## Background
Cleaning contractors and building managers need carpeted office corridors and lobbies vacuumed without a person walking behind the machine. They want an autonomous dry vacuum robot. Staff wheel it to its starting place, and it then cleans by a stored map while people are about. A maker of cleaning machines sells it from a catalogue. The maker has a general metal, plastics and electronics workshop, and the usual outside foundries, moulders, toolmakers, machinists and finishers.

## Goals
- Work for 2.5 hours at a mean draw of 220 W, without a cord.
- Hold 4 litres of dust, 2 kg at most, and be emptied without raising dust.
- Clean a strip at least 550 mm wide in one pass, up to the wall.
- Travel at 0.3 m/s or more, climb ramps of 5 degrees and cross sills of 10 mm.
- Let staff empty it and renew its energy without tools, and clear hair from its main brush with one simple tool at most.
- Roll by hand at 1 m/s when switched off. The hand hold is at least 800 mm above the floor and takes a push or pull of 200 N.

## Constraints
- 200 machines a year.
- Pass a gap of 750 mm and turn on the spot in an aisle of 1 m.
- Stow under a shelf at 850 mm.
- Weigh no more than 35 kg empty, so that two people can lift it.
- Stop at stairs, and stop on touching anything at the front or front sides.
- Carry a stop control at least 400 mm above the floor that cuts power to travel, brushing and suction.
- Show from all sides that it is at work.
- Indoor use on dry, short-pile carpet.

---

X is forward and Z up, from the floor midway between the drive wheels.

**1. What the floor asks of the drive.** I plan for 30 kg plus 2 kg of dust, 314 N. A 5 degree ramp takes 314 × sin 5° = 27 N. I allow 16 N for rolling on carpet and 8 N for brush drag, 51 N in all. Two gear motors of 3 N m on 120 mm wheels give 2 × 3 / 0.06 = 100 N. At 60 rpm they drive at 0.38 m/s.

**2. Turning in a 1 m aisle.** The drive wheels stand at half length, with a castor at nose and tail. The front side brushes then sweep the largest circle: √(218² + 218²) + 104 = 412 mm radius, or 824 mm across. With the axle back at the tail castor, 222 mm aft, the same brushes would sweep 1,190 mm and fail.

**3. Keeping the wheels pressed down.** With four supports on a rigid frame, a hollow can unload the drive. So each wheel sits on an arm pivoted 90 mm ahead of or behind its contact; I put the pivot behind. The spring rate is about 12 N/mm. Compressed 17.5 mm, it gives 209 N, and 209 × 42 / 90 = 98 N at the wheel. At 16 mm of droop 55 N remains. At an assumed friction of 0.7 the level pair grips with 137 N. Driving forward, the thrust acts 60 mm below the pivots and lightens the wheels, which leaves 137 / (1 + 0.7 × 60 / 90) = 93 N; braking presses them down.

If the two wheels carry the whole machine, each takes 157 N, 29 mm outboard of the outer bearing's middle. The outer 6001 bearing sees 157 × 37 / 8 = 726 N, against a static rating of about 2.3 kN. The gearbox is left with little more than torque.

On a 10 mm sill each wheel needs 157 N × 33 mm = 5.2 N m, and 0.6 N m more for its 12 N of the drag in section 1. That is barely within the motor's 6 N m peak. The friction needed rises from 33 / 50 = 0.66 to 5,800 / (157 × 50 - 12 × 33) = 0.78, so grip sets the limit.

**4. A brush head that follows the carpet.** The head's sole is 5 mm above the floor. Fixed to the frame, it would meet a 10 mm sill and lift the machine off its wheels. Instead it trails on two arms from pivots 115 mm ahead of the roller, and can fall 8 mm and rise 14 mm. The sole's nose is a ramp. A 0.16 N m motor and a 16 to 40 tooth belt give 0.4 N m at the roller before losses, against 0.25 N m allowed for carpet drag.

The roller's bristles end 116 mm from the centre line. The side brushes sweep from 114 to 322 mm, which makes a strip of 644 mm and reaches 25 mm past the bumper. Each side brush motor gives 0.35 N m, or 3.4 N at the tuft tips.

**5. Dust that stays shut in.** A rigid bin must be tipped out, which raises dust. I use a paper bag of just over 4 litres. Its card collar slides out upward and an inner flap shuts its mouth. A 36 mm hose takes up the head's movement. The riser enters the bag near its top, so dirt can't run back. Ribs keep the bag off its tub. Air then passes a foam pad, a 120 W fan and an exhaust filter.

**6. Energy that lifts out by hand.** The duty needs 220 W × 2.5 h = 550 Wh. Two packs of 25.2 V and 12 Ah hold 605 Wh. One pack of that energy would weigh about 4.8 kg; two weigh 2.4 kg each and balance either side of the spine. Off-centre sockets prevent reversed fitting, and an index plunger holds each pack's top.

**7. A handle that disappears.** The grips stand at 917 mm and the panel's top at 971 mm. A fixed handle would hit the 850 mm shelf, and one folded forward would lie over the scanner. So a 20 × 30 × 1.5 mm aluminium tube slides 240 mm down a mast. It leans 22 degrees forward at the top, which keeps the panel inside the tail.

A 200 N push acts 388 mm above the collar. With its rounded corners the tube's section modulus is 840 mm³, so the stress is 77,600 / 840 = 92 MPa, about half of yield. In the mast at its upper strap it is 118,000 / 2,078 = 57 MPa.

The rear frame bends as well. Pushed forward, the mast leans on the frame's top edge, and its lower strap pulls the sheet back with 200 × 585 / 159 = 736 N, 69 mm above the base plate. In 2 mm steel that would bend the 88 mm wide sheet at roughly 736 × 69 / 2 / 59 = 430 MPa, past its yield of 235 MPa. The frame is therefore 4 mm thick, which brings this to 430 / 2² = 108 MPa for about 0.4 kg more. It also takes M4 threads without clinch nuts.

The mast straps are the weak pieces. Pulled back, the mast pivots on the frame 8 mm above the base plate, and the upper strap holds 200 × 805 / 203 = 793 N, or 397 N a foot. The screws stand 12.6 mm outside the strap's sides, so its feet, 24 mm wide and 2 mm thick, bend at roughly 397 × 12.6 / 16 = 313 MPa, past their yield of 235 MPa. The straps must become 3 mm thick, which brings this to 313 / 1.5² = 139 MPa.

**8. Seeing, touching and stopping.** The laser scanner stands on the amber beacon, above the covers. Ultrasonic sensors, wall sensors and a depth camera watch lower down. Seven sensors look for stairs; the nose pair is 88 mm ahead of the trailing castor's contact.

The bumper floats on four posts with 12 mm of travel. At rest it holds two switches pressed, so a blow or a broken lead both read as contact. Stopping from 0.38 m/s within 12 mm needs 32 × 0.38² / 0.024 = 193 N, more than the 137 N of grip. The controller therefore slows the robot to 0.2 m/s near obstacles, where 53 N would do from first touch. At 137 N it stops in 4.7 mm, which leaves 7.3 mm, or 37 ms, for switches and controller to respond.

The stop button's two contacts each open one of two relays in series, which feed every motor but the scanner's. The computer stays on.

**9. A heavy floor and light upper works.** The base plate is 4 mm steel. An M4 thread gets nearly six turns in it, against three in 2 mm, and its weight lies low. Bulkhead, spine, shelf and fan box are 2 mm aluminium; where they need threads, they get clinch nuts.

**Making, at 200 a year**
- Skirt, pan, bumper, deck, bonnet and bag box: vacuum formed from ABS and routed. Skirt and pan part at 63 mm, so that each leaves its tool.
- Side shells and doors: 3 mm ABS, hot-draped to one cylinder a side.
- Handle column: injection moulded ABS, drafted toward the rear.
- Frame, brackets and trays: laser cut and bent. The rear frame's cable hole and the holes in its flanges start 3 and 6 mm from the bends, where bending 4 mm sheet would pull them oval, so they are drilled afterwards.
- Wheel arms: milled. Axles, hubs, pins, bumper posts and lid posts: turned. Plain posts: sawn from bar and tapped.
- Head arms, hinge lugs, ducts and panel case: printed in PA12, since their shapes are complex and their numbers small.
- Tyres: moulded NBR, bonded to the hubs.
- Bought: motors, fan, packs, castors, bearings, belt, roller, hose, filters, sensors, computer and switches. Three boards are made to order.

**Leads**
- Of the leads that climb the bulkhead, most power leads run on the right and most signal leads on the left.
- Leads to the arms and head hang slack, and a coiled cord serves the panel.
- Slit grommets let the plugs through first.

**Assembly**
1. Base plate: dowels, sensors, rear frame, castors and pivot brackets.
2. Wheel drives. Press the bearings onto the bare axle before the motor goes on.
3. Head, nose bracket, bumper, side brushes and pan.
4. Bulkhead, fan, mast, column and pack trays.
5. Boards and their cover, then bag box and riser.
6. Skirt, spine, pack guides and shelf.
7. Side shells, deck, beacon and scanner.
8. Filters, bag, bonnet and handle.
9. Roller and sole plate, packs, doors.

**Service**
- Bag: lift the bonnet and undo two thumb screws. The exhaust filter has two more.
- Roller: undo four coin screws, drop the sole plate and slide the roller 10 mm off its drive pin.
- Pack: pull off the door, draw the plunger, lift the pack and take it out sideways.

**Check against the brief**
- Run time: met with new packs, 605 / 220 = 2.75 h. Ageing will use up the 9% reserve, so larger packs, or the capacity at which packs are replaced, must be agreed with the buyer.
- Dust: the whole bag holds just over 4 litres, but only about 2.4 of them lie below its mouth. Whether dust chokes it sooner is to be tested; if so, the bag must be deeper. Clean emptying is to be tested.
- Strip of 550 mm: met for reach, 644 mm, though roller and side brushes overlap by only 2 mm. The roller itself brushes only the middle 232 mm, so how clean the carpet gets outside that is to be tested. The tufts reach a wall if the robot keeps within 25 mm of it, which is to be tested with the side sensors.
- Speed: the drive gives 0.38 m/s; to be tested with the contact strips, which at 0.3 m/s need at least 32 × 0.3² / (2 × 137) = 0.0105 m of give. Ramp: met, 51 N of the 93 N that grip allows.
- Sill of 10 mm: missed by the sum, which asks for a friction of 0.78 against an assumed 0.7. A grippier tread, or larger wheels with stronger motors, must be worked out and then tested.
- Tools: met; a coin for the roller.
- Hand rolling at 1 m/s: missed. The motors would turn at 2.7 times rated speed, so staff must go slower. Each wheel needs a clutch that staff can open by hand; room for it has to be worked out, and it adds cost.
- Hand hold: met for height, 917 mm against 800. The 200 N load is missed, since it would bend the mast straps until they are 3 mm thick. The rear frame takes it, with 108 MPa of 235 MPa; the plastic guides and tee are to be tested. As 75 N tips the robot when its wheels are blocked, I must also ask the buyer whether the 200 N applies then.
- Gap of 750 mm: met, 644 mm. Aisle: met, 824 mm. Shelf: met, 731 mm.
- Mass: met by estimate, 30 kg as drawn, with the leads; the changes still to be made have 5 kg in hand, and their own mass has to be worked out.
- Volume of 200 a year: met by the processes above.
- Stairs: to be tested. Touch: to be tested for low obstacles, with the speed limit near them; missed for edges that overhang above the bumper's 58 mm, which the other sensors must see. Closely set contact strips that run up the fronts and front sides of skirt, nose, bonnet, beacon, scanner lid, panel and grips must stop the robot too; how they are fixed and wired has to be worked out, and the speed that their give allows has to be tested. The sliding handle tube can carry none, so the controller lets the robot clean only with the handle down, where the beacon shields the tube. The scanner is to tell this by the tube's shadow, 19 degrees wide against 15, which has to be tested.
- Stop control: met, 461 mm up on the left against 400.
- Seen at work: met. The beacon, 114 mm across at its top, is wider than the 30 mm handle tube behind it.

**Trade-offs**
- The handle tube hides about 15 degrees behind the scanner, or 19 with the handle down, and there is no rear bumper. The controller therefore turns the robot rather than reverse it.
- There is no holding brake, so it must not be left switched off on a ramp. Each drive wheel needs a spring-closed brake, on the wheel's side of the clutch, that only drive power or a lever held at the grips opens; its current must fit within the 220 W, and its room beside the clutch and the lever's link through the sliding handle have to be worked out.
- With blocked wheels, a push of about 75 N at the grips lifts the tail. Sills are best crossed under power, so the panel must offer a slow drive that runs only while the grip lever is held. With the power off, two people must lift it over: even a skid at the bumper's front edge, 122 mm ahead of the castor's contact, would add only 314 × 122 / 917 = 42 N to the 75 N.

The model that follows doesn't yet have the 3 mm mast straps, the wheel clutches, the brakes with their lever, the slow drive, the contact strips or wheels that climb the sill. I hold back its release until all of them are in.

design.py (build123d, millimetres) builds the pieces and their assembly, and ends with product, the parts list, where each made piece names the folder of its shop programs. Its other words: bodies: what moves as one, the first standing still; joins: how the copies of a body hold; joints: a tree, each at 0 in the pose drawn; stops: copies that meet at the end of a range; couples: gears, screws, belts and cables; followers: pushed along until they touch; rolls: how it runs on the floor; springs: their two ends; cables: drawn only; order: each copy with the way it comes from, and how far; show: about six seconds of the product at work; along: threaded on before the wire is fixed; yearly: how many are made in a year; spec: the ratings, loads, sizes and flows of such a product; drives: what moves each axis; tools: tool points with their payload. Part 1 of 5:

FILE: design.py
"""Autonomous dry vacuum robot for office floors. X is forward, Y left; the origin lies on the floor between the drive wheels."""
import math
from functools import cache

from build123d import *

# ---- Covers
WALL = 3                            # formed and hot-bent ABS
SKIN = 2.5                          # printed and moulded covers
SEAM = 1.2
GLUE, PRINT_PLAY = 0.1, 0.4         # a bonded gap, and a running fit in a printed piece
FORM_PLAY = 0.1                     # by which a formed wall may come out thicker
DRAFT = 3
BELT_Z = 103                        # where white meets navy along the tail
FLANK_R = 630
# Plans at BELT_Z: centre x and y and radius of the front tips, x of the nose, centre x and radius of the tail
BODY_PLAN = (183, 186, 84, 290, -212, 103)
SKIRT_PLAN = (190, 186, 92, 303, -216, 105)
BUMPER_PLAN = (194, 190, 104, 315, -216, 114)
DECK_Z = 492
ROOF_SEAM = (-111, 420)             # x, z where deck, bonnet and side shell meet
DECK_SLOPE, BONNET_SLOPE = 13, 28
FACET_RISE, FACET_TAPER, FACET_REACH = 105, 0.42, 0.84
SHOULDER_R = 14
# The bonnet's top: x, z on the centre line, drop at CROWN_Y
BONNET_TOP = [(-190, 492, 0), (-140, 492, 0), (-95, 491, 3), (-30, 471, 18), (30, 433, 28), (128, 357, 30), (189, 303, 28), (250, 248, 22), (330, 176, 18)]
CROWN_Y = 300
TAIL_X = -284                       # where the flanks meet the handle column
DOOR_X, DOOR_TOP, DOOR_R = -87, 374, 20
POCKET_X, POCKET_Z, POCKET_L, POCKET_H, POCKET_R, POCKET_DEEP, GRIP_BAR = -189, 238, 122, 100, 30, 22, 34
GRIP_SWELL = (56, 8)                # the grip bar is wider in its middle
CHEEK_SEAM = ((166, 208), (188, 262))
# The skirt's upper edge: x, z, radius
SKIRT_TOP = [(-140, BELT_Z, 0), (32, BELT_Z, 55), (118, 225, 32), (215, 197, 300), (340, 172, 0)]
SKIRT_Z, SKIRT_R, LEDGE = 63, 7, 24     # skirt and belly pan part at SKIRT_Z, so that each leaves its forming tool
POD_ANGLE, POD_R, POD_PROUD, POD_TOP, SONAR_Z = 77, 36, 11, 180, 140
PAN_Z, PAN_TUCK, PAN_FRONT, PAN_RAMP = 17, 15, 40, ((-330, 99), (-221, 17))
PAN_COVER_X, PAN_COVER_Z, PAN_COVER = -140, 82, (72, 28, 2)
BUMPER_X, BUMPER_LOW, BUMPER_TOP, BUMPER_R, BUMPER_FLANGE = 54, 24, 58, 11, 20
COLUMN_X, COLUMN_FOOT, COLUMN_TOP, COLUMN_HALF = -324, BELT_Z + 1.5, 483, (77, 51)
COLUMN_SLOT, COLUMN_SLOT_AT = (7.5, 22, 1), (48, 430)    # a vent high on each side: width, height and corner radius; y and z
HOOD_HALF = 50
NOSE_Z = 188                        # the shelf that carries the hood and the cheeks
HOOD_SIDE = [(240, NOSE_Z, 0), (290, NOSE_Z, 0), (277, 239, 20), (254, 252, 30), (240, 255, 0)]
NOSE_GAP = 5                        # the slot between nose and skirt
BEACON_X, BEACON_R, BEACON_FOOT = -179, 85, 8
LENS_R, LENS_TOP = (80.5, 57), 604
SCANNER_D, SCANNER_LID_D, SCANNER_GAP, SCANNER_PILOT = 66, 90, 30, 10
SONAR_D = 18
HINGE, HINGE_PIN_D, BONNET_SWING = (266, 215), 5, 70
CATCH_X, CATCH_Z = -76, 474
STOP_BUTTON_AT, MAIN_SWITCH_AT = (-150, 461), (-205, 466)   # x, z on the deck's left facet

# ---- Handle
HANDLE_X, HANDLE_FOOT, HANDLE_TRAVEL = -301, 400, 240
STEM = (20, 30, 1.5, 3)             # along x, along y, wall, corner radius
MAST = (28, 38, 2, 3)
STEM_RISE, STEM_BEND_R, STEM_LEAN, STEM_REACH = 392, 100, 22, 81
MAST_TOP, COLLAR_Z, LOCK_Z, LINER_Z = 516, (514, 529), 522, 486
BAR_D, BAR_WALL, BAR_HALF, BAR_BEYOND, GRIP_D, TEE_HALF = 22, 2, 127, 13, 32, 30
PANEL_AT, PANEL_TILT, PANEL_SIZE = (-264, 949), 17, (92, 136, 26)

# ---- Frame
BASE_Z, BASE_T, STIRRUP_T, SHEET = 100, 4, 3, 2
BASE_TOP = BASE_Z + BASE_T
BULKHEAD_X, BULKHEAD_HALF, SHELF_Z = -85, 185, 340
SHELF_TOP = SHELF_Z + SHEET
REAR_X, STRAP_Z, STRAP_Y, STRAP_W, STRAP_GAP, COLUMN_SCREW_Z = HANDLE_X + MAST[0] / 2, (173, 315), 33, 24, 0.4, (192, 265)
SPINE_X, SPINE_TABS, TAB_W = (-263, -108), (-210, -140), 20
CLINCH = {3: (6.3, 1.5, 4.2), 4: (7.9, 2, 5.4)}    # self-clinching nuts: diameter, height, hole
BRACKET_W, BRACKET_FOOT, BRACKET_HOLE, BRACKET_H = 24, 34, 27, 26
POST_D, SHORT_POST = 10, BASE_Z - PAN_Z - WALL
PAN_POSTS = [(x, s * y) for x, y in ((-135, 120), (31, 105)) for s in (-1, 1)]
PACK, PACK_AT, TRAY_H, PACK_PLAY = (90, 96, 200), (-135, 57), 20, 0.5
SOCKET_OFF, SOCKET_SPAN, SOCKET_WAY, SOCKET_PLUG = 20, 40, 20, (24, 14, 16)    # off centre, so that a pack goes in one way only
SOCKET_AT = (PACK_AT[0], PACK_AT[1] - SOCKET_OFF)
GUIDE_Z, GUIDE_H, GUIDE_SCREW_X = 276, 22, (-235, -205)    # both screws lie aft of the packs
CASTOR_X, CASTOR_SWING, CASTOR_D, CASTOR_TRAIL, CASTOR_BOLTS = -222, 69, 75, 30, (61.5, 51.5)
NOSE_CASTOR_X, NOSE_CASTOR_H, NOSE_CASTOR_D, NOSE_CASTOR_W, NOSE_CASTOR_TRAIL, NOSE_CASTOR_THREAD = 215, 70, 60, 54, 22, 10
BUMPER_TRAVEL, BUMPER_FLOAT, BUMPER_VEE, BUMPER_PIN_D, BUMPER_PLAY = 12, 6, 4.5, 8, 0.4    # aft, to each side, and aft again as it goes aside
BUMPER_POSTS = [(x, s * y) for x, y in ((150, 252), (270, 128)) for s in (-1, 1)]
NOSE_BRACKET_X, NOSE_SCREW_X, BUMPER_BRACKET_X, SWITCH_Z, LEAF_Z = 239, 251, 277, 27, 41
# Cliff sensors look down from the base plate: at the nose, ahead of and behind each tyre, and behind the rear castor. x, y, and the angle of the ears
CLIFFS = {"nose cliff": (281, 88, 90), "front cliff": (85, 236, 0), "rear cliff": (-90, 181, 0)}
TAIL_CLIFF, CLIFF_SIZE, CLIFF_EARS, CLIFF_SPAN = (-301, 0, 90), (29.5, 13, 13.5), (44.5, 7.5, 1.5), 37
SLIT_GROMMETS = {"Base grommet": (12, 8, BASE_T), "Large grommet": (25, 19, BASE_T), "Small grommet": (16, 12, SHEET)}    # hole, bore and sheet; each hole passes its leads' plugs

# ---- Wheel drives
WHEEL_D, WHEEL_W, RIM_D = 120, 36, 100
AXLE_Z = WHEEL_D / 2
ARM_Y, ARM_W, ARM_L, ARM_H, ARM_TAIL, ARM_BOSS, ARM_BOLTS, ARM_DROOP = 136, 29, 90, 30, 32, 50, 37, 10.5
WHEEL_FROM, AXLE_END, HUB_END, KEY_AT, KEY_L = 36, 48, 49, 39, 16    # from the arm's inner face
SPRING_X, SPRING = -48, dict(wire=2.3, outer=18, active_coils=6, free_length=42.5)
PIVOT_D, PIVOT_GAP = 10, ARM_W + 2.6

# ---- Cleaning head, side brushes and air path
ROLLER_X, ROLLER_D, ROLLER_HALF = 100, 60, 125
ROLLER_Z = ROLLER_D / 2
HEAD_HALF, HEAD_END, HEAD_ARM, HEAD_PIVOT_X, SOLE_Z, HEAD_SWING = 137, 10, 5, 215, 7, (-4, 7)
BELT_SPAN, BELT_SLOPE, BELT_Y, PULLEY_TEETH = 69.55, 24, 151.5, (16, 40)    # HTD 3M, 225 long
HOSE_D = 36
BRUSH_AT, BRUSH_D, BRUSH_MOTOR_Z, TUFTS, TUFT_DROOP = 218, 208, 50, 6, 20
FAN_X, FAN_BOX_FRONT, FAN_BOX_HALF, FAN_BOX_TOP, FILTER_T = -18, 62, 72, 198, 22
BAG_BOX_X, BAG_BOX, BAG_BOX_TOP, LID_SCREW_Y, RIB_H, RIB_R = 34, (200, 290), 310, 156, 5, 16
INLET_Z, INLET_BEND, COLLAR_W, CARD = 287, 20, 50, 2
THIN_FOAM, LID_FOAM = (3, 2), (6, 4)    # seals: free and squeezed

# ---- Boards: centre, size and plugs
BOARD_T, BOARD_Z = 1.6, BASE_TOP + 10
POWER_AT, POWER_SIZE, FUSE_AT = (122, -150), (134, 80), (-21, -8)
POWER_PLUGS = {"right pack": (-56, 14), "left pack": (-56, -14), "main switch": (-10, -30), "stop button": (17, -35), "relays": (42, -33), "logic": (-14, 33), "computer": (0, 33), "motors": (57, 14), "fan": (57, -14)}
CONTROL_AT, CONTROL_SIZE, CONTROL_PROPS, PILLAR_L = (186, 0), (92, 200), [(4, -36), (4, 36)], 60
SIDE_PLUGS = {"wheel": (-39, 38), "drop": (-39, 55), "rear cliff": (-39, 68), "front cliff": (-39, 81), "brush": (39, 78), "pod": (39, 64), "wall": (39, 50), "sonar": (39, 36), "nose cliff": (39, 23), "bumper": (39, 10)}
CONTROL_PLUGS = {"motors": (-4, -93), "logic": (-24, -93), "relays": (18, -93), "roller": (-39, 0), "fan": (-39, -14), "tail cliff": (-39, 15), "computer": (-20, 93), "lamp": (-6, 93),
                 **{f"{side} {name}": (x, s * y) for side, s in (("right", -1), ("left", 1)) for name, (x, y) in SIDE_PLUGS.items()}}
LAMP_D, LAMP_BORE, LAMP_POST_R, LAMP_PLUG, DECK_POST_R = 104, 16, 39.5, (-24, 0), 60

LEAN = math.tan(math.radians(DRAFT))
ON_FLOOR = (Align.CENTER, Align.CENTER, Align.MIN)
SIDES = (-1, 1)                     # right, left


# ---- Shapes that several pieces share
def polar(radius, angle):
    return radius * math.cos(math.radians(angle)), radius * math.sin(math.radians(angle))


def rounded(corners):
    """A polygon of (x, y) or (x, y, radius) corners."""
    face = Face(Wire.make_polygon([c[:2] for c in corners]))
    for x, y, radius in (c for c in corners if len(c) > 2 and c[2]):
        face = face.fillet_2d(radius, [face.vertices().sort_by_distance((x, y, 0))[0]])
    return face if face.normal_at().Z > 0 else -face


def oblong(length, width, radius=0, x=0, y=0):
    return rounded([(x + a * length / 2, y + b * width / 2, radius) for a, b in ((-1, -1), (1, -1), (1, 1), (-1, 1))])


def disc(d, x=0, y=0):
    return Face(Wire.make_circle(d / 2, Plane((x, y, 0))))


def shifted(line, by):
    """An open line of corners, moved to its left."""
    points = [Vector(*c[:2]) for c in line]
    ways = [(b - a).normalized() for a, b in zip(points, points[1:])]
    out = []
    for corner, point, u, v in zip(line, points, ways[:1] + ways, ways + ways[-1:]):
        p = point + Vector(-u.Y - v.Y, u.X + v.X) * (by / (1 + u.dot(v)))
        radius = corner[2] if len(corner) > 2 else 0
        out.append((p.X, p.Y, radius and radius - by * math.copysign(1, u.cross(v).Z)))
    return out


def prism(face, plane, start, end):
    """The face, drawn on that plane, from start to end along its normal."""
    return Solid.extrude(plane.offset(start) * face, plane.z_dir * (end - start))


def block(x0, x1, y0, y1, z0, z1):
    return Solid.make_box(x1 - x0, y1 - y0, z1 - z0, Plane((x0, y0, z0)))


def rod(d, start, way, length):
    return Solid.make_cylinder(d / 2, length, Plane(start, z_dir=way))


def arcs_of(sizes):
    """Centres and radii of a plan's six arcs, from the tail round by the right side."""
    tip_x, tip_y, tip_r, nose_x, tail_x, tail_r = sizes
    tail, tip = Vector(tail_x, 0), Vector(tip_x, -tip_y)
    span, way = (tip - tail).length, (tip - tail).normalized()
    along = ((FLANK_R - tail_r) ** 2 - (FLANK_R - tip_r) ** 2 + span ** 2) / (2 * span)
    flank = tail + way * along + Vector(-way.Y, way.X) * math.sqrt((FLANK_R - tail_r) ** 2 - along ** 2)
    nose_r = ((nose_x - tip_x) ** 2 + tip_y ** 2 - tip_r ** 2) / (2 * (nose_x - tip_x - tip_r))
    return [(tail, tail_r), (flank, FLANK_R), (tip, tip_r), (Vector(nose_x - nose_r, 0), nose_r), (Vector(tip_x, tip_y), tip_r), (Vector(flank.X, -flank.Y), FLANK_R)]


def plan(sizes, inset=0):
    """A triangle with bulging sides and round tips."""
    arcs = arcs_of(sizes)
    joints = [(a - b if ra < rb else b - a).normalized() for (a, ra), (b, rb) in zip(arcs[-1:] + arcs, arcs)]
    return Face(Wire([Edge.make_three_point_arc(*(centre + way * (radius - inset) for way in (u, (u + v).normalized(), v)))
                      for (centre, radius), u, v in zip(arcs, joints, joints[1:] + joints[:1])]))


def hull(sizes, inset, z0, z1, lean=LEAN):
    """The plan raised from z0 to z1, leaning in."""
    return Solid.make_loft([(Pos(0, 0, z) * plan(sizes, inset + (z - BELT_Z) * lean)).outer_wire() for z in (z0, z1)], ruled=True)


def on_arc(sizes, arc, angle, z, inset=0):
    """A place on the leaning wall, on one of the plan's arcs; its x points outward."""
    centre, radius = arcs_of(sizes)[arc]
    return Pos(centre.X, centre.Y, z) * Rot(0, 0, angle) * Pos(radius - inset - (z - BELT_Z) * LEAN, 0, 0)


def other_side(place):
    """The same place on the other side of the robot, for a piece that is symmetric about its own XZ plane."""
    frame = Plane(place)
    flip = lambda v: (v.X, -v.Y, v.Z)
    return Plane(flip(frame.origin), flip(frame.x_dir), flip(frame.z_dir)).location


def both(place):
    return [place, other_side(place)]


def mirrored(right):
    with BuildPart() as p:
        add(mirror(right, Plane.XZ, mode=Mode.PRIVATE))
    return p.part


def facing(point, way):
    """A place whose z points that way."""
    return Plane(point, z_dir=way).location


def inward(place, proud):
    frame = Plane(place)
    return frame.origin + frame.x_dir * proud, -frame.x_dir


def pairs(*points):
    """Each x, y on the right side, then each on the left."""
    return [(x, s * y) for s in SIDES for x, y in points]


def spots(places):
    return [(place.position.X, place.position.Y) for place in places]


def strip(line, thickness=SHEET, radius=None):
    """The section of a folded sheet about its middle line."""
    bent = [line[0], *((x, y, (radius or thickness) + thickness / 2) for x, y in line[1:-1]), line[-1]]
    return rounded(shifted(bent, thickness / 2) + shifted(bent, -thickness / 2)[::-1])


def turned(*profile):
    """A solid of revolution about z through (diameter, z) or (diameter, z, radius) corners."""
    return Solid.revolve(Plane.XZ * rounded([(d / 2, *rest) for d, *rest in profile]), 360, Axis.Z)


def ring(outside, inside, z0, z1):
    return turned((inside, z0), (outside, z0), (outside, z1), (inside, z1))


def hexagon(across_flats, z0, z1):
    return prism(rounded([polar(across_flats / math.sqrt(3), 60 * k) for k in range(6)]), Plane.XY, z0, z1)


def drilled(d, points, z0, z1):
    return [rod(d, (x, y, z0), (0, 0, 1), z1 - z0) for x, y in points]


def belted(d1, d2, span):
    """The outline round two circles, the first at the origin and the second along x."""
    angle = math.degrees(math.acos((d1 - d2) / 2 / span))
    a, b = Vector(*polar(d1 / 2, angle)), Vector(*polar(d2 / 2, angle)) + (span, 0)
    below = lambda p: Vector(p.X, -p.Y)
    return Face(Wire([Edge.make_three_point_arc(a, (-d1 / 2, 0), below(a)), Edge.make_line(below(a), below(b)), Edge.make_three_point_arc(below(b), (span + d2 / 2, 0), b), Edge.make_line(b, a)]))


def shaped(solids, less=()):
    """A simple piece: these solids, less those."""
    with BuildPart() as p:
        add(list(solids))
        if less:
            add(list(less), mode=Mode.SUBTRACT)
    return p.part


# ---- White flanks: one cylinder a side, leaning in by DRAFT
FLANK_FACING = -114                 # the way in which the middle of the right flank looks
FLANK_AXIS = Plane(Pos(arcs_of(BODY_PLAN)[1][0] + Vector(0, 0, BELT_Z)) * Rot(0, 0, FLANK_FACING) * Pos(FLANK_R, 0, 0) * Rot(0, -DRAFT, 0) * Pos(-FLANK_R, 0, 0))
BONNET_PLANE = Plane(Pos(ROOF_SEAM[0], 0, ROOF_SEAM[1]) * Rot(0, BONNET_SLOPE, 0))
DECK_PLANE = Plane(Pos(ROOF_SEAM[0], 0, ROOF_SEAM[1]) * Rot(0, DECK_SLOPE, 0))


def flank_drum(inset):
    return Solid.make_cylinder(FLANK_R - inset, 600, FLANK_AXIS.offset(-100)).rotate(Axis(FLANK_AXIS.origin, FLANK_AXIS.z_dir), 180)


def on_flank(x, z, inset=0):
    """The place on the right flank at x and z; its x points outward and its z runs up the wall."""
    point = min((p for p, _ in flank_drum(inset).find_intersection_points(Axis((x, 0, z), (0, 1, 0)))), key=lambda p: p.Y)
    local = FLANK_AXIS.to_local_coords(point)
    return Plane(point, FLANK_AXIS.x_dir * local.X + FLANK_AXIS.y_dir * local.Y, FLANK_AXIS.z_dir).location


def flank_panel(outline, windows=()):
    """The right flank inside an outline seen from the side, its edges square to the sheet."""
    face = flank_drum(0).faces().filter_by(GeomType.CYLINDER)[0] & prism(outline, Plane.XZ, 0, 400)
    face = (face.cut(*windows) if windows else face).faces()[0]
    return Solid.thicken(face, -WALL)


def seam_z(x):
    """Height of the seam under the deck and the bonnet."""
    return ROOF_SEAM[1] - (x - ROOF_SEAM[0]) * math.tan(math.radians(DECK_SLOPE if x < ROOF_SEAM[0] else BONNET_SLOPE))


def under_skirt_top(raised):
    """All that lies under the skirt's upper edge."""
    top = shifted(SKIRT_TOP, raised)
    return prism(rounded([*top, (top[-1][0], 0), (top[0][0], 0)]), Plane.XZ, -400, 400)


@cache
def make_right_side_shell():
    (x0, z0), (x1, z1) = CHEEK_SEAM
    low = shifted(SKIRT_TOP, SEAM + 0.5)
    top = [(x, seam_z(x) - SEAM - 0.5) for x in (x1, ROOF_SEAM[0], TAIL_X + SEAM)]
    outline = rounded([(DOOR_X + SEAM / 2, low[0][1]), low[1], low[2], (x0 + 1, z0 + 4.6), *top, (TAIL_X + SEAM, DOOR_TOP + SEAM / 2), (DOOR_X + SEAM / 2, DOOR_TOP + SEAM / 2, DOOR_R + SEAM)])
    with BuildPart() as p:
        add(flank_panel(outline))
    return p.part


def make_left_side_shell():
    return mirrored(make_right_side_shell())


def pocket_plane():
    place = Plane(on_flank(POCKET_X, POCKET_Z))
    return Plane(place.origin, place.y_dir, place.x_dir)


@cache
def make_right_door():
    outline = rounded([(TAIL_X + SEAM, BELT_Z + 1.5), (DOOR_X - SEAM / 2, BELT_Z + 1.5), (DOOR_X - SEAM / 2, DOOR_TOP - SEAM / 2, DOOR_R), (TAIL_X + SEAM, DOOR_TOP - SEAM / 2)])
    x, y0, y1 = POCKET_L / 2, GRIP_BAR / 2, POCKET_H / 2
    swell, rise = GRIP_SWELL[0] / 2, GRIP_SWELL[1]
    half = [(swell, y0 + rise, 6), (swell + rise, y0, 6), (x, y0, 4), (x, y1, POCKET_R - 4)]
    slots = [rounded([(u, s * v, r) for u, v, r in half + [(-u, v, r) for u, v, r in half[::-1]]]) for s in SIDES]
    with BuildPart() as p:
        add(flank_panel(outline, [prism(slot, pocket_plane(), -20, 20) for slot in slots]))
    return p.part


def make_left_door():
    return mirrored(make_right_door())


@cache
def make_door_cup():
    """Glued behind the door's two finger slots, which leave a grip bar between them. Z points out of the door."""
    ring = lambda grow, z: (Pos(0, 0, z) * oblong(POCKET_L + 2 * grow, POCKET_H + 2 * grow, POCKET_R - 4 + grow)).outer_wire()
    wall, rim, taper = 2, 9, 6
    outside = Solid.make_loft([ring(wall - taper, -POCKET_DEEP - wall), ring(wall + 2, 0)], ruled=True)
    inside = Solid.make_loft([ring(-taper, -POCKET_DEEP), ring(2, 1)], ruled=True)
    drum = lambda inset: rod(2 * (FLANK_R - inset), (0, -100, -FLANK_R), (0, 1, 0), 200)
    flange = Solid.extrude(Face(ring(rim, -15)), (0, 0, 15)) - drum(WALL + GLUE + wall)
    with BuildPart() as p:
        add([outside, flange])
        add(inside, mode=Mode.SUBTRACT)
        add(drum(WALL + GLUE), mode=Mode.INTERSECT)
    return p.part


# ---- Roof: a facet rises from the flanks to the crown
def rim_points(plane, first_x, last_x):
    """The right half of the line in which the white walls meet that plane."""
    height = lambda x: plane.origin.Z + (x - plane.origin.X) * plane.x_dir.Z / plane.x_dir.X
    edges = plan(BODY_PLAN).edges()
    points = []
    for edge in sorted((e for e in edges if e.center().Y < 1 and e.center().X > TAIL_X), key=lambda e: e.center().X):
        count = 4 if edge.radius < 200 else 10
        for k in range(count):
            at = edge @ ((k + 0.5) / count)
            inward = (edge.arc_center - at).normalized()
            p = at
            for _ in range(4):
                p = at + inward * ((height(p.X) - BELT_Z) * LEAN)
            if p.Y < 0 and first_x < p.X < last_x:
                points.append(Vector(p.X, p.Y, height(p.X)))
    return sorted(points, key=lambda p: math.atan2(p.Y, p.X))


def facet_body(plane, rim, reach, inset, closed_nose):
    """A ruled body from the rim up to a smaller copy of it; with inset, the same body inside a wall."""
    upward = lambda p: Vector((ROOF_SEAM[0] - p.X) * (1 - reach), -p.Y * (1 - FACET_TAPER), FACET_RISE + (ROOF_SEAM[0] - p.X) * (1 - reach) * plane.x_dir.Z / plane.x_dir.X)
    line = rim + [Vector(p.X, -p.Y, p.Z) for p in rim[::-1]] * closed_nose
    knots = [0]
    for a, b in zip(line, line[1:]):
        knots.append(knots[-1] + (b - a).length)
    rings = []
    for share in (-0.1, 1):
        points = [p + upward(p) * share for p in line]
        curve = Edge.make_spline(points, parameters=knots)
        moved = []
        for p, q in zip(line, points):
            along = curve.tangent_at(q)
            normal, across = along.cross(upward(p)).normalized(), along.cross(plane.z_dir).normalized()
            moved.append(q - across * (inset / normal.dot(across)))
        curves = [Edge.make_spline(moved, parameters=knots)]
        ends = [(moved[-1], moved[0])]
        if not closed_nose:
            curves.append(curves[0].mirror(Plane.XZ))
            ends = [(p, Vector(p.X, -p.Y, p.Z)) for p in (moved[0], moved[-1])]
        rings.append(Wire(curves + [Edge.make_line(*pair) for pair in ends]))
    return Solid.make_loft(rings, ruled=True)


def crown_body(inset):
    """All that lies under the bonnet's top."""
    rings = []
    for y in (-CROWN_Y, 0, CROWN_Y):
        points = [Vector(x, y, z - drop * abs(y) / CROWN_Y) for x, z, drop in BONNET_TOP]
        knots = [x for x, _, _ in BONNET_TOP]
        curve = Edge.make_spline(points, parameters=knots)
        moved = [p + curve.tangent_at(p).cross(Vector(0, -1, 0)) * inset for p in points]
        feet = [Vector(p.X, y, 100) for p in (moved[-1], moved[0])]
        rings.append(Wire([Edge.make_spline(moved, parameters=knots), *(Edge.make_line(a, b) for a, b in zip([moved[-1], *feet], [*feet, moved[0]]))]))
    return Solid.make_loft(rings)


def shouldered(body, radius):
    """Rounds the edges between the facet and the top."""
    top = body.faces().sort_by_distance((ROOF_SEAM[0], 0, 700))[0]
    return body.fillet(radius, [e for e in top.edges() if e.length > 100 and e.bounding_box().size.X > 100])


@cache
def bonnet_body(inset):
    facet = facet_body(BONNET_PLANE, rim_points(BONNET_PLANE, -185, 400), FACET_REACH, inset, True)
    return shouldered((facet & crown_body(inset)).solid(), SHOULDER_R - inset)


@cache
def deck_body(inset):
    rim = rim_points(DECK_PLANE, -400, -50)
    rim = [rim[0] + (rim[0] - rim[1]) * 0.9, *rim]
    facet = facet_body(DECK_PLANE, rim, 1, inset, False)
    return shouldered((facet & block(-400, 0, -300, 300, 300, DECK_Z - inset)).solid(), SHOULDER_R - inset)


def seam_line(plane, gap):
    """The upright seam between deck and bonnet, seen square to one of their planes, from right to left."""
    rim_y = -on_flank(*ROOF_SEAM).position.Y
    rise = DECK_Z - ROOF_SEAM[1]
    shoulder_y = rim_y * (1 - (1 - FACET_TAPER) * rise / FACET_RISE)
    back = rise * plane.x_dir.Z
    half = [(gap - back * 0.4, rim_y + 0.4 * (rim_y - shoulder_y)), (gap + back, shoulder_y, 20)]
    return [(u, -y, *r) for u, y, *r in half] + half[::-1]


def bonnet_outline():
    """As the router sees it: the seam, a bay for the beacon, a finger hold and a notch for the nose hood."""
    seam = seam_line(BONNET_PLANE, SEAM + 0.8)
    outline = rounded([*seam, (seam[-1][0], 300), (520, 300), (520, -300), (seam[0][0], -300)])
    u = lambda x, z: BONNET_PLANE.to_local_coords(Vector(x, 0, z)).X
    bay_r = BEACON_R + 5
    bay = disc(2 * bay_r, u(BEACON_X + bay_r, DECK_Z) - bay_r)
    notch_u, half = u(*HOOD_SIDE[-1][:2]) - 3, HOOD_HALF + SEAM
    notch = rounded([(notch_u, -half, 6), (600, -half), (600, half), (notch_u, half, 6)])
    finger_hold = disc(32, seam[1][0], 88)
    return (outline - bay - notch - finger_hold).face()


@cache
def make_bonnet():
    """It stands on its rim, as on the forming tool."""
    with BuildPart() as p:
        add(BONNET_PLANE.to_local_coords(bonnet_body(0)))
        add(prism(bonnet_outline(), Plane.XY, 0, 150), mode=Mode.INTERSECT)
        add(BONNET_PLANE.to_local_coords(bonnet_body(WALL)), mode=Mode.SUBTRACT)
    return p.part


def deck_outline():
    seam = seam_line(DECK_PLANE, 0)
    tail = DECK_PLANE.to_local_coords(Vector(TAIL_X + SEAM, 0, seam_z(TAIL_X + SEAM))).X
    return rounded([*seam, (tail, seam[-1][1]), (tail, seam[0][1])])


@cache
def make_deck():
    """It stands on its rim, as on the forming tool."""
    with BuildPart() as p:
        add(DECK_PLANE.to_local_coords(deck_body(0)))
        add(prism(deck_outline(), Plane.XY, 0, 150), mode=Mode.INTERSECT)
        add(DECK_PLANE.to_local_coords(deck_body(WALL)), mode=Mode.SUBTRACT)
        add([rod(d, at.origin + at.z_dir * 5, -at.z_dir, 14) for at, d in deck_holes()], mode=Mode.SUBTRACT)
    return p.part


# ---- Navy skirt, belly pan and bumper
def pod_place(z):
    return on_arc(SKIRT_PLAN, 2, -POD_ANGLE, z)


@cache
def skirt_body(inset):
    """The skirt's outside, or with inset its tool: a leaning wall, a round shoulder and two sensor pods."""
    body = (hull(SKIRT_PLAN, inset, SKIRT_Z - 12 - inset, 260) & under_skirt_top(-inset) & block(DOOR_X - 20 - inset, 400, -400, 400, 0, 300)).solid()
    shoulder = [e for e in body.edges() if e.bounding_box().min.Z > BELT_Z - 5 and (e.bounding_box().size.X > 1) and abs((e @ 0).Y + (e @ 1).Y) + (e @ 0.5).X > 100]
    body = body.fillet(SKIRT_R - inset, shoulder)
    with BuildPart(mode=Mode.PRIVATE) as pod:
        with Locations(pod_place(POD_TOP) * Rot(0, -DRAFT, 0) * Pos(POD_PROUD - POD_R, 0, -inset) * Rot(0, 0, 180)):
            Cylinder(POD_R - inset, POD_TOP - SKIRT_Z + 8, align=(Align.CENTER, Align.CENTER, Align.MAX))
        fillet(pod.edges().sort_by(Axis.Z)[-1], 16 - inset)
    return body.fuse(pod.part, pod.part.mirror(Plane.XZ)).solid()


def skirt_opening():
    return plan(SKIRT_PLAN, LEDGE)


@cache
def make_skirt():
    with BuildPart() as p:
        add(skirt_body(0))
        add(block(DOOR_X + SEAM / 2, 400, -400, 400, SKIRT_Z, 300), mode=Mode.INTERSECT)
        add(skirt_body(WALL), mode=Mode.SUBTRACT)
        add(prism(skirt_opening(), Plane.XY, 0, 300), mode=Mode.SUBTRACT)
        add([rod(SONAR_D, *inward(place, 5), 14) for place in sonar_places()], mode=Mode.SUBTRACT)
    return p.part


@cache
def pan_body(inset):
    """An upright band, a tuck under it, and a ramp over the castor."""
    tuck = math.atan2(PAN_TUCK, SKIRT_Z - PAN_Z)
    knee = SKIRT_Z + inset * math.tan(tuck / 2)
    rings = [(BELT_Z + 12 + inset, inset - (12 + inset) * LEAN), (knee, inset + (BELT_Z - knee) * LEAN), (0, inset + (BELT_Z - knee) * LEAN + knee * math.tan(tuck))]
    body = Solid.make_loft([(Pos(0, 0, z) * plan(SKIRT_PLAN, i)).outer_wire() for z, i in rings], ruled=True)
    body = body.fillet(30 - inset, [e for e in body.edges() if abs(e.center().Z - knee) < 0.01])
    floor = shifted([PAN_RAMP[0], (*PAN_RAMP[1], 40), (PAN_FRONT + 20 + inset, PAN_Z)], inset)
    body = (body & prism(rounded([*floor, (floor[-1][0], 200), (-400, 200), (-400, floor[0][1])]), Plane.XZ, -400, 400)).solid()
    chine = [e for e in body.edges() if e.bounding_box().max.Z < BELT_Z and e.bounding_box().min.X < PAN_FRONT
             and len({f.geom_type == GeomType.PLANE or f.geom_type == GeomType.CYLINDER for f in body.faces() if any(e.is_same(k) for k in f.edges())}) == 2]
    return body.fillet(8 - inset, chine)


def pan_openings():
    """For the wheels and the castor, each with a notch through which a cliff sensor looks."""
    (x, y, _), wide, tail = CLIFFS["rear cliff"], 20, TAIL_CLIFF[0] - CLIFF_SIZE[1] / 2 - 1
    wheels = [rounded([(-68, s * 124, 10), (100, s * 124), (100, s * 214), (-68, s * 214, 10)]) + oblong(60, wide, 9, x + 12, s * (y - 1)) for s in SIDES]
    return [opening.face() for opening in (*wheels, disc(2 * CASTOR_SWING + 8, CASTOR_X) + oblong(40, CLIFF_SIZE[0] + 12, 9, tail + 20))]


def on_pan(x, z):
    """The place on the pan's right side at x and z; its z points outward and its x runs along the wall."""
    centre, radius = arcs_of(SKIRT_PLAN)[1]
    angle = -math.degrees(math.acos((x - centre.X) / radius))
    return Pos(centre.X, centre.Y, z) * Rot(0, 0, angle) * Pos(radius - (BELT_Z - z) * LEAN, 0, 0) * Rot(0, DRAFT, 0) * Plane.YZ.location


PAN_COVERS = [on_pan(PAN_COVER_X, PAN_COVER_Z), other_side(on_pan(PAN_COVER_X, PAN_COVER_Z))]
PAN_COVER_SCREW = 8


@cache
def make_pan_cover():
    """A raised cover on the pan under each door, with one bright screw; it lies on the wall's curve."""
    length, high, proud = PAN_COVER
    with BuildPart() as p:
        add(prism(oblong(length, high, 8), Plane.XY, -3, proud))
        fillet(p.faces().sort_by(Axis.Z)[-1].edges(), 1.5)
        add(rod(2 * FLANK_R, (0, -high, GLUE - FLANK_R), (0, 1, 0), 2 * high), mode=Mode.SUBTRACT)
        Hole(PAN_COVER_SCREW / 2 + 0.25)
    return p.part


@cache
def make_belly_pan():
    with BuildPart() as p:
        add(pan_body(0))
        side = rounded([(-400, 0), (PAN_FRONT, 0), (PAN_FRONT, SKIRT_Z - 1), (DOOR_X - SEAM / 2, SKIRT_Z - 1), (DOOR_X - SEAM / 2, BELT_Z), (-400, BELT_Z)])
        add(prism(side, Plane.XZ, -400, 400), mode=Mode.INTERSECT)
        add(pan_body(WALL), mode=Mode.SUBTRACT)
        add([prism(opening, Plane.XY, 0, BELT_Z + 1) for opening in pan_openings()], mode=Mode.SUBTRACT)
        add([rod(4.5, (x, y, 0), (0, 0, 1), 40) for x, y in PAN_POSTS], mode=Mode.SUBTRACT)
        add([place * rod(PAN_COVER_SCREW + 0.5, (0, 0, 2), (0, 0, -1), 8) for place in PAN_COVERS], mode=Mode.SUBTRACT)
    return p.part


@cache
def bumper_body(inset):
    rear = rounded([(BUMPER_X + inset - 1, 0), (400, 0), (400, BUMPER_TOP - inset), (BUMPER_X + inset - 1 + BUMPER_TOP * LEAN, BUMPER_TOP - inset)])
    body = (hull(BUMPER_PLAN, inset + 1, BUMPER_LOW - 12 - inset, 80) & prism(rear, Plane.XZ, -400, 400)).solid()
    body = body.fillet(BUMPER_R + 4 - inset, [e for e in body.edges() if e.bounding_box().size.Z > 20 and e.center().X < BUMPER_X + 10])
    return body.fillet(BUMPER_R - inset, body.faces().sort_by(Axis.Z)[-1].edges())


def bumper_opening():
    """All but a flange along the rim, with a lobe at each post."""
    inside = plan(BUMPER_PLAN, BUMPER_FLANGE)
    lobes = [oblong(70, 34, 10, x + 23, y) if x > 200 else oblong(BUMPER_TRAVEL + 24, 70, 10, x + BUMPER_TRAVEL / 2, y + math.copysign(18, y)) for x, y in BUMPER_POSTS]
    opening = inside.cut(*lobes).faces().sort_by(SortBy.AREA)[-1]
    corners = [v for v in opening.vertices() if v.X > BUMPER_X and any(abs(v.X - x) < 40 and abs(v.Y - y) < 45 for x, y in BUMPER_POSTS) and inside.outer_wire().distance_to(v) < 0.01]
    return opening.fillet_2d(7, corners)


def bumper_window():
    """Round a post's pin, with a vee at each end. The leaves seat the pin in the rear one."""
    rear, front = BUMPER_PLAY, BUMPER_TRAVEL - BUMPER_PLAY
    side = [(rear + BUMPER_VEE, BUMPER_FLOAT), (front - BUMPER_VEE, BUMPER_FLOAT)]
    path = Wire.make_polygon([(rear, 0), *((x, -y) for x, y in side), (front, 0), *side[::-1]])
    return Face(path.offset_2d(BUMPER_PIN_D / 2 + BUMPER_PLAY))


@cache
def make_bumper():
    with BuildPart() as p:
        add(bumper_body(0))
        add(block(0, 400, -400, 400, BUMPER_LOW, 100), mode=Mode.INTERSECT)
        add(bumper_body(WALL), mode=Mode.SUBTRACT)
        add(prism(bumper_opening(), Plane.XY, 0, 100), mode=Mode.SUBTRACT)
        with BuildSketch(Plane.XY.offset(BUMPER_TOP)):
            with Locations(BUMPER_POSTS):
                add(bumper_window())
        extrude(amount=-WALL - 1, mode=Mode.SUBTRACT)
    return p.part


def sonar_places():
    """On the skirt's outside; x points outward."""
    pod = pod_place(SONAR_Z) * Rot(0, -DRAFT, 0) * Pos(POD_PROUD, 0, 0)
    right = [pod, on_arc(SKIRT_PLAN, 3, -4, SONAR_Z) * Rot(0, -DRAFT, 0)]
    return right + [other_side(place) for place in right]


# ---- Nose: two cheeks and the hood on which the bonnet hinges
CHEEK_SCREW, WALL_SENSOR_AT = (254, 64), (256, 98)
HOOD_SCREWS, CAMERA_SCREWS = pairs((NOSE_SCREW_X, 32)), pairs((271, 14))
CHEEKS = both(Pos(240, -160, NOSE_Z) * Rot(0, 0, 62))    # a cheek's own x runs along its chord
PEG_R, PEG_ANGLE, LUG_W, PIN_SEAT = 13, 150, 12, 14
HINGE_PINS = [HINGE, tuple(Vector(HINGE) + polar(PEG_R, PEG_ANGLE))[:2]]    # the pivot, and the peg that ends the swing


@cache
def make_right_cheek():
    (x0, z0), (x1, z1) = CHEEK_SEAM
    slant = (x1 - x0) / (z1 - z0)
    edge = [(320, 10), (HINGE[0], 9), (HINGE[0] - 10, 1.5)]    # x and drop under the seam: ahead of its hinge the bonnet swings down
    side = lambda back, top: prism(rounded([(x0 - back - 40 * slant + SEAM, z0 - 40), (320, z0 - 40), *((x, seam_z(x) - drop - top) for x, drop in [*edge, (x1 - back + SEAM, 1.5)])]), Plane.XZ, HOOD_HALF + SEAM, 300)
    outside = Shell([f for f in (hull(BODY_PLAN, 0, 170, 280) & side(0, 0)).faces() if f.geom_type == GeomType.CONE])
    wall = Solid.thicken(outside, -SKIN)    # its edges are square to the wall
    lap = (flank_drum(WALL + GLUE) - flank_drum(WALL + GLUE + SKIN)) & side(18, 4) & block(0, x1 + 4, -300, 0, 0, 300)
    root = (hull(BODY_PLAN, 1, 170, 280) - hull(BODY_PLAN, WALL + SKIN + 1, 160, 290)) & side(-1, 4) & block(0, x1 + 10, -300, 0, 0, 300)
    x, y = CHEEK_SCREW
    foot = block(x - 8, 300, -y - 9, -y + 9, NOSE_Z, NOSE_Z + 4) & hull(BODY_PLAN, 1, 170, 280)
    with BuildPart() as p:
        add([wall, lap, root])
        add(under_skirt_top(NOSE_GAP), mode=Mode.SUBTRACT)
        add(foot)
        add(prism(oblong(26, 8, 3.5, -WALL_SENSOR_AT[1], NOSE_Z + 8), Plane.YZ, 270, 300), mode=Mode.SUBTRACT)
        add(drilled(3.4, [(x, -y)], NOSE_Z, NOSE_Z + 4), mode=Mode.SUBTRACT)
    return shaped([Plane(CHEEKS[0]).to_local_coords(p.part)])


def make_left_cheek():
    return mirrored(make_right_cheek())


@cache
def make_nose_hood():
    inside = shifted([(230, NOSE_Z, 0), *HOOD_SIDE[1:]], SKIN)
    seats = lambda d, deep: [rod(d, (x, s * HOOD_HALF, z), (0, -s, 0), deep) for x, z in HINGE_PINS for s in SIDES]
    with BuildPart() as p:
        add(prism(rounded(HOOD_SIDE), Plane.XZ, -HOOD_HALF, HOOD_HALF))
        fillet([e for e in p.edges() if abs(e.center().Y) > HOOD_HALF - 1 and e.center().Z > NOSE_Z + 1 and e.center().X > HOOD_SIDE[0][0] + 1], 4)
        add(prism(rounded([*inside, (230, inside[-1][1])]), Plane.XZ, 4 - HOOD_HALF, HOOD_HALF - 4), mode=Mode.SUBTRACT)
        add(seats(14, PIN_SEAT + 2))
        add(drilled(8, HOOD_SCREWS, NOSE_Z, NOSE_Z + 12))
        add([*seats(HINGE_PIN_D + GLUE, PIN_SEAT), *drilled(2.3, HOOD_SCREWS, NOSE_Z, NOSE_Z + 12), *drilled(3.4, CAMERA_SCREWS, NOSE_Z, NOSE_Z + SKIN)], mode=Mode.SUBTRACT)
        add(prism(oblong(40, 12, 5, 0, NOSE_Z + 11), Plane.YZ, 278, 300), mode=Mode.SUBTRACT)    # the camera's window
    return p.part


@cache
def make_right_hinge_lug():
    """Bonded inside the bonnet."""
    side = Plane.XZ.shift_origin((HINGE[0], 0, HINGE[1]))
    near = HOOD_HALF + SEAM + 0.3
    at = lambda radius, angle: Vector(*polar(radius, PEG_ANGLE + angle))
    edge = lambda radius: Edge.make_three_point_arc(*(at(radius, BONNET_SWING * k) for k in (0, 0.5, 1)))
    cap = lambda angle, way: Edge.make_three_point_arc(at(PEG_R - 2.8, angle), at(PEG_R, angle) + at(HINGE_PIN_D / 2, angle + 90 * way), at(PEG_R + 2.8, angle))
    slot = Face(Wire([edge(PEG_R - 2.8), cap(BONNET_SWING, 1), edge(PEG_R + 2.8), cap(0, -1)]))
    with BuildPart() as p:
        add(prism(rounded([(7, -7, 6), (7, 20), (-32, 50), (-32, 24, 5), (-21, 0, 20), (-15, -17, 8)]), side, near, near + LUG_W))
        add(prism(rounded([(-6, 14), (-6, 30), (-32, 50), (-32, 37)]), side, near, near + 26))
        add(bonnet_body(WALL + GLUE), mode=Mode.INTERSECT)
        add(prism(rounded([(7, -7, 6), (7, 0), (-20.7, 0), (-15, -17, 8)]), side, near, near + LUG_W))
        add([prism(slot, side, 0, 100), prism(disc(HINGE_PIN_D + 0.5), side, 0, 100)], mode=Mode.SUBTRACT)
    return p.part


def make_left_hinge_lug():
    return mirrored(make_right_hinge_lug())


@cache
def make_catch_pad():
    """Bonded under the bonnet's rear edge."""
    with BuildPart() as p:
        add(prism(oblong(18, 36, 6, CATCH_X), Plane.XY, CATCH_Z + 0.5, DECK_Z))
        add(bonnet_body(WALL + GLUE), mode=Mode.INTERSECT)
        add(drilled(10.1, [(CATCH_X, 0)], CATCH_Z, CATCH_Z + 3), mode=Mode.SUBTRACT)
    return p.part


STAY_EYE = (120, 175, 326)


@cache
def make_stay_eye():
    """Bonded inside the bonnet. Its cord comes taut at the end of the swing, and spares the hinge a hand's push."""
    x, y, z = STAY_EYE
    with BuildPart() as p:
        add([prism(oblong(40, 26, 6, x, y), Plane.XY, z + 8, DECK_Z), prism(oblong(16, 40, 7, x, z + 13), Plane.XZ, -y - 4, -y + 4)])
        add(bonnet_body(WALL + GLUE), mode=Mode.INTERSECT)
        add(rod(4, (x, y - 4, z), (0, 1, 0), 8), mode=Mode.SUBTRACT)
    return p.part


# ---- Handle column and beacon
def column_body(inset, z0, z1):
    def section(z):
        half = COLUMN_HALF[0] + (COLUMN_HALF[1] - COLUMN_HALF[0]) * (z - BELT_Z) / (COLUMN_TOP - BELT_Z)
        depth = TAIL_X - COLUMN_X
        radius = (half ** 2 + depth ** 2) / (2 * depth)
        reach = math.sqrt((radius - inset) ** 2 - (radius - depth - inset) ** 2)
        ends = [(TAIL_X + inset, s * reach, z) for s in SIDES]
        return Wire([Edge.make_three_point_arc(ends[0], (COLUMN_X + inset, 0, z), ends[1]), Edge.make_line(*ends)])
    return Solid.make_loft([section(z0), section(z1)], ruled=True)


MOULD_DRAFT = math.tan(math.radians(1))


def column_envelope(inset):
    """The column's outside, or its inside. Its foot has draft toward the rear, and its top more, as the mould's halves shut on each other in the mast's notch."""
    low, high, rise, fall = COLUMN_FOOT - inset, COLUMN_TOP - inset, 50 * MOULD_DRAFT, 50 * LEAN
    side = rounded([(TAIL_X + 5, low - rise / 10), (TAIL_X + 5, high + fall / 10), (TAIL_X - 50, high - fall), (TAIL_X - 50, low + rise)])
    body = (column_body(inset, BELT_Z - 5, COLUMN_TOP + 5) & prism(side, Plane.XZ, -100, 100)).solid()
    return body.fillet(4 - inset, [body.faces().sort_by(Axis.Z)[-1].edges().sort_by(Axis.X)[0]])


def column_slots():
    """Where the side vents lie on the column's outside; z is the wall's normal, and x runs level along it."""
    y, z = COLUMN_SLOT_AT
    hits = [column_envelope(0).find_intersection_points(Axis((COLUMN_X, s * y, z), (1, 0, 0)))[0] for s in SIDES]
    return [Plane(point, Vector(0, 0, 1).cross(normal), normal) for point, normal in hits]


def column_slot(wall):
    """A side vent is cut square through the wall, which leaves it blunt edges."""
    return prism(oblong(*COLUMN_SLOT), Plane(wall.origin, wall.x_dir, wall.x_dir.cross(Vector(0, 0, 1))), -2 * SKIN, SKIN)


@cache
def make_column():
    bosses, half = [(s * STRAP_Y, z) for z in COLUMN_SCREW_Z for s in SIDES], MAST[1] / 2 + SEAM / 2
    rear = REAR_X - MAST[0] - SEAM / 2
    drafted = lambda d, sense, y, z: Solid.make_cone(d / 2, d / 2 + sense * 20 * MOULD_DRAFT, 40, Plane((REAR_X, y, z), z_dir=(-1, 0, 0)))
    notch = rounded([(rear, -half, MAST[3]), (rear + 40, -half - 40 * MOULD_DRAFT), (rear + 40, half + 40 * MOULD_DRAFT), (rear, half, MAST[3])])
    with BuildPart() as p:
        add(column_envelope(0))
        add(column_envelope(SKIN), mode=Mode.SUBTRACT)
        add([drafted(8, 1, y, z) & column_envelope(1) for y, z in bosses])
        add([drafted(3.2, -1, y, z) & column_envelope(SKIN) for y, z in bosses], mode=Mode.SUBTRACT)
        add(prism(notch, Plane.XY, COLUMN_TOP - 6, COLUMN_TOP + 1), mode=Mode.SUBTRACT)
        add([prism(oblong(52, 5, 2.4, 0, 118 + 11 * k), Plane.YZ, COLUMN_X - 1, HANDLE_X) for k in range(4)], mode=Mode.SUBTRACT)    # vents
        add([column_slot(wall) for wall in column_slots()], mode=Mode.SUBTRACT)
    return p.part


PLINTH_Z = LENS_TOP - SKIN - 3 - SHORT_POST - BOARD_T
DECK_POSTS = [(BEACON_X + x, y) for x, y in (polar(DECK_POST_R, a) for a in (-60, 60, 180))]
LAMP_POSTS = [polar(LAMP_POST_R, a) for a in (-120, 0, 120)]


def deck_switch_plane(at):
    point, normal = max(deck_body(0).find_intersection_points(Axis((at[0], 0, at[1]), (0, 1, 0))), key=lambda hit: hit[0].Y)
    return Plane(point, z_dir=normal)


def deck_holes():
    """Place and diameter, in the deck's own frame."""
    holes = [(Plane((x, y, DECK_Z)), 4.5) for x, y in DECK_POSTS] + [(Plane((BEACON_X, 0, DECK_Z)), 16), (deck_switch_plane(STOP_BUTTON_AT), 22.3), (deck_switch_plane(MAIN_SWITCH_AT), 23)]
    return [(Plane(DECK_PLANE.location.inverse() * at.location), d) for at, d in holes]


@cache
def make_beacon_base():
    """A dish for the lens, a hollow plinth for the lamp board, and a tongue back to the handle."""
    top = PLINTH_Z - DECK_Z
    screws = [(x - BEACON_X, y) for x, y in DECK_POSTS]
    tail = REAR_X + SEAM - BEACON_X
    with BuildPart() as p:
        add(turned((136, 0), (2 * BEACON_R, 0), (2 * BEACON_R, BEACON_FOOT, 2), (2 * LENS_R[0] + 1, BEACON_FOOT), (2 * LENS_R[0] + 1, 3), (142, 3), (132, top, 3),
                   (16, top), (16, top - 2), (128.5, top - 2, 2)))
        add(prism(oblong(-tail - LENS_R[0] + 8, 56, 5, (tail - LENS_R[0] + 8) / 2) - disc(2 * LENS_R[0] + 3), Plane.XY, 0, 6))
        add([prism(Rot(0, 0, math.degrees(math.atan2(y, x))) * oblong(30, 17, 8, DECK_POST_R + 6.5), Plane.XY, 0, top - 1) & turned((0, 0), (141, 0), (130, top - 1), (0, top - 1)) for x, y in screws])
        add([*drilled(10, screws, 3, top), *drilled(4.5, screws + LAMP_POSTS, 0, top), *drilled(8, [LAMP_PLUG], 0, top)], mode=Mode.SUBTRACT)
        split(bisect_by=Plane.XY.offset(FORM_PLAY))
    return p.part


LENS_H = LENS_TOP - DECK_Z - 3.5


def lens_body(inset):
    side = shifted([(LENS_R[0] + (LENS_R[0] - LENS_R[1]) * (6 + inset) / LENS_H, -6 - inset), (LENS_R[1], LENS_H, 8), (0, LENS_H)], inset)
    return turned((0, side[0][1]), *((2 * r, z, radius) for r, z, radius in side))


@cache
def make_beacon_lens():
    with BuildPart() as p:
        add(lens_body(0))
        add(lens_body(SKIN), mode=Mode.SUBTRACT)
        split(bisect_by=Plane.XY)
        with Locations((0, 0, LENS_H)):
            Hole(SCANNER_D / 2 + 1, SKIN + 1)
            with Locations(LAMP_POSTS):
                Hole(2.25, SKIN + 1)
    return p.part


@cache
def make_scanner_lid():
    """A sun shade, bonded on the scanner's window round its pilot; nothing stands in the beam."""
    with BuildPart() as p:
        Cylinder(SCANNER_LID_D / 2, SHEET, align=ON_FLOOR)
        Hole(SCANNER_PILOT / 2 + GLUE)
    return p.part


# ---- Handle
BEND_END = Vector(HANDLE_X + STEM_BEND_R, HANDLE_FOOT + STEM_RISE) + polar(STEM_BEND_R, 180 - STEM_LEAN)
STEM_END = Plane(Pos(BEND_END.X, 0, BEND_END.Y) * Rot(0, STEM_LEAN, 0) * Pos(0, 0, STEM_REACH))
BAR_AT = STEM_END.offset(BAR_BEYOND).origin
PANEL = Plane(Pos(PANEL_AT[0], 0, PANEL_AT[1]) * Rot(0, -PANEL_TILT, 0))
BAR_IN_PANEL = PANEL.to_local_coords(BAR_AT)
NECK_Z, TEE_FRONT, SOCKET_DEEP, SOCKET_WALL = -16, 22, 16, 3.5
STEM_BOLT, STEM_BOSS, LOCK_HOLE = (4.5, -SOCKET_DEEP / 2), 19.5, 5    # x and z from the stem's end, clear of the lead; half the width under the bolt
NECK_SCREWS, PANEL_SCREWS, BAR_SCREW_Y = pairs((14, 20)), pairs((-30, 55), (30, 55)), 11
DISPLAY = (58, 96, 6)
BAR_CABLE_D = 13                    # wider than the way through the tee, which keeps the lead off the metal


def tube_section(sizes, grow=0):
    return oblong(sizes[0] + 2 * grow, sizes[1] + 2 * grow, max(sizes[3] + grow, 0.5))


def along_stem_bolt(d):
    return rod(d, STEM_END.from_local_coords((STEM_BOLT[0], -STEM_BOSS, STEM_BOLT[1])), (0, 1, 0), 2 * STEM_BOSS)

@cache
def make_handle_stem():
    bend = Axis((HANDLE_X + STEM_BEND_R, 0, HANDLE_FOOT + STEM_RISE), (0, 1, 0))
    section = (tube_section(STEM) - tube_section(STEM, -STEM[2])).face()
    with BuildPart() as p:
        extrude(Pos(HANDLE_X, 0, HANDLE_FOOT) * section, STEM_RISE, dir=(0, 0, 1))
        add(Solid.revolve(Pos(HANDLE_X, 0, HANDLE_FOOT + STEM_RISE) * section, STEM_LEAN, bend))
        add(prism(section, STEM_END, -STEM_REACH, 0))
        add([rod(LOCK_HOLE, (HANDLE_X, 0, z), (0, 1, 0), 20) for z in (LOCK_Z, LOCK_Z + HANDLE_TRAVEL)], mode=Mode.SUBTRACT)
        add(along_stem_bolt(4.2), mode=Mode.SUBTRACT)
    return p.part


MAST_STOP, MAST_STOP_L, MAST_STOP_HOLE = (HANDLE_X - 9, HANDLE_FOOT - HANDLE_TRAVEL - 2), 45, 3.97    # for a dowel of 4, pressed in
MAST_CABLE_Z, MAST_CABLE_D = 121, 20


@cache
def make_mast():
    with BuildPart() as p:
        extrude(Pos(HANDLE_X, 0, BASE_TOP) * (tube_section(MAST) - tube_section(MAST, -MAST[2])), MAST_TOP - BASE_TOP, dir=(0, 0, 1))
        add([rod(MAST_STOP_HOLE, (MAST_STOP[0], -20, MAST_STOP[1]), (0, 1, 0), 40), rod(MAST_CABLE_D, (HANDLE_X, 0, MAST_CABLE_Z), (1, 0, 0), 20)], mode=Mode.SUBTRACT)
    return p.part


LOCK_THREAD, LOCK_TRAVEL, LOCK_INSERT = 15, 4, (10.5, 10)
LOCK_SEAT = STEM[1] / 2 + 1 + LOCK_THREAD


@cache
def make_handle_collar():
    """Its liner is bonded into the mast and guides the stem; the boss takes a brass insert for the M8 x 1 index plunger."""
    with BuildPart() as p:
        extrude(Pos(-2, 0, COLLAR_Z[0]) * oblong(MAST[0] + 10, MAST[1] + 6, 6), COLLAR_Z[1] - COLLAR_Z[0], dir=(0, 0, 1))
        add(block(-8, 8, 0, LOCK_SEAT, *COLLAR_Z))
        add(prism(tube_section(MAST, PRINT_PLAY), Plane.XY, COLLAR_Z[0], MAST_TOP), mode=Mode.SUBTRACT)
        add(prism(tube_section(MAST, -MAST[2] - 2 * GLUE), Plane.XY, LINER_Z, MAST_TOP))
        add([prism(tube_section(STEM, PRINT_PLAY), Plane.XY, LINER_Z, COLLAR_Z[1]), rod(8.4, (0, 0, LOCK_Z), (0, 1, 0), LOCK_SEAT), rod(LOCK_INSERT[0], (0, LOCK_SEAT, LOCK_Z), (0, -1, 0), LOCK_INSERT[1])], mode=Mode.SUBTRACT)
    return p.part


@cache
def make_handle_slider():
    """Bonded on the stem's foot."""
    with BuildPart() as p:
        extrude(tube_section(MAST, -MAST[2] - PRINT_PLAY), LINER_Z - HANDLE_FOOT, dir=(0, 0, 1))
        extrude(tube_section(STEM, 2 * GLUE), LINER_Z - HANDLE_FOOT, dir=(0, 0, 1), mode=Mode.SUBTRACT)
    return p.part


@cache
def make_handle_tee():
    pad = PANEL.location * block(BAR_IN_PANEL.X - 8, TEE_FRONT, -TEE_HALF, TEE_HALF, BAR_IN_PANEL.Z - 6, NECK_Z)
    bar_screws = [rod(4.2, PANEL.from_local_coords((TEE_FRONT, s * BAR_SCREW_Y, BAR_IN_PANEL.Z)), -PANEL.x_dir, TEE_FRONT - BAR_IN_PANEL.X) for s in SIDES]
    with BuildPart() as p:
        add([rod(GRIP_D - 1, BAR_AT - (0, TEE_HALF, 0), (0, 1, 0), 2 * TEE_HALF), pad, prism(tube_section(STEM, SOCKET_WALL), STEM_END, -SOCKET_DEEP, BAR_BEYOND), along_stem_bolt(10)])
        add([rod(BAR_D + PRINT_PLAY, BAR_AT - (0, 40, 0), (0, 1, 0), 80), prism(tube_section(STEM, 0.25), STEM_END, -SOCKET_DEEP, 0)], mode=Mode.SUBTRACT)
        add([rod(9, STEM_END.origin, STEM_END.z_dir, 50), along_stem_bolt(4.5), *bar_screws], mode=Mode.SUBTRACT)
        add([PANEL.location * hole for hole in drilled(3.1, NECK_SCREWS, NECK_Z - 12, NECK_Z)], mode=Mode.SUBTRACT)
    return p.part


@cache
def make_handle_bar():
    with BuildPart() as p:
        add(rod(BAR_D, (0, -BAR_HALF, 0), (0, 1, 0), 2 * BAR_HALF))
        add([rod(BAR_D - 2 * BAR_WALL, (0, -BAR_HALF, 0), (0, 1, 0), 2 * BAR_HALF), rod(BAR_CABLE_D, STEM_END.z_dir * -15, STEM_END.z_dir, 30)], mode=Mode.SUBTRACT)
        add([rod(3.2, (0, s * BAR_SCREW_Y, 0), PANEL.x_dir, 15) for s in SIDES], mode=Mode.SUBTRACT)
    return p.part


def pillow(inset, depth, edge):
    """Half of the panel's case, from its parting to z = depth."""
    body = prism(oblong(PANEL_SIZE[0] - 2 * inset, PANEL_SIZE[1] - 2 * inset, PANEL_SIZE[2] - inset), Plane.XY, 0, depth - math.copysign(inset, depth))
    return body.fillet(edge - inset, body.faces().sort_by(Axis.Z)[-(depth > 0)].edges())


@cache
def make_panel_tray():
    neck = lambda inset: Solid.make_loft([(Pos(0, 0, z) * oblong(x1 - x0 - 2 * inset, w - 2 * inset, 8 - inset, (x0 + x1) / 2)).outer_wire()
                                          for x0, x1, w, z in ((-16, TEE_FRONT + 1, 2 * TEE_HALF, NECK_Z + inset), (-26, 34, 2 * TEE_HALF + 16, -6 + inset))], ruled=True)
    with BuildPart() as p:
        add([pillow(0, -7, 6), neck(0)])
        add([pillow(2, -7, 6), neck(SKIN)], mode=Mode.SUBTRACT)
        add(drilled(8, PANEL_SCREWS, -6, 0))
        add([*drilled(4.2, NECK_SCREWS, NECK_Z, 0), *drilled(3.2, PANEL_SCREWS, -8, 0)], mode=Mode.SUBTRACT)
        add(rod(9, PANEL.to_local_coords(BAR_AT), Vector(0, 0, 1).rotate(Axis.Y, STEM_LEAN + PANEL_TILT), 28), mode=Mode.SUBTRACT)
    return p.part
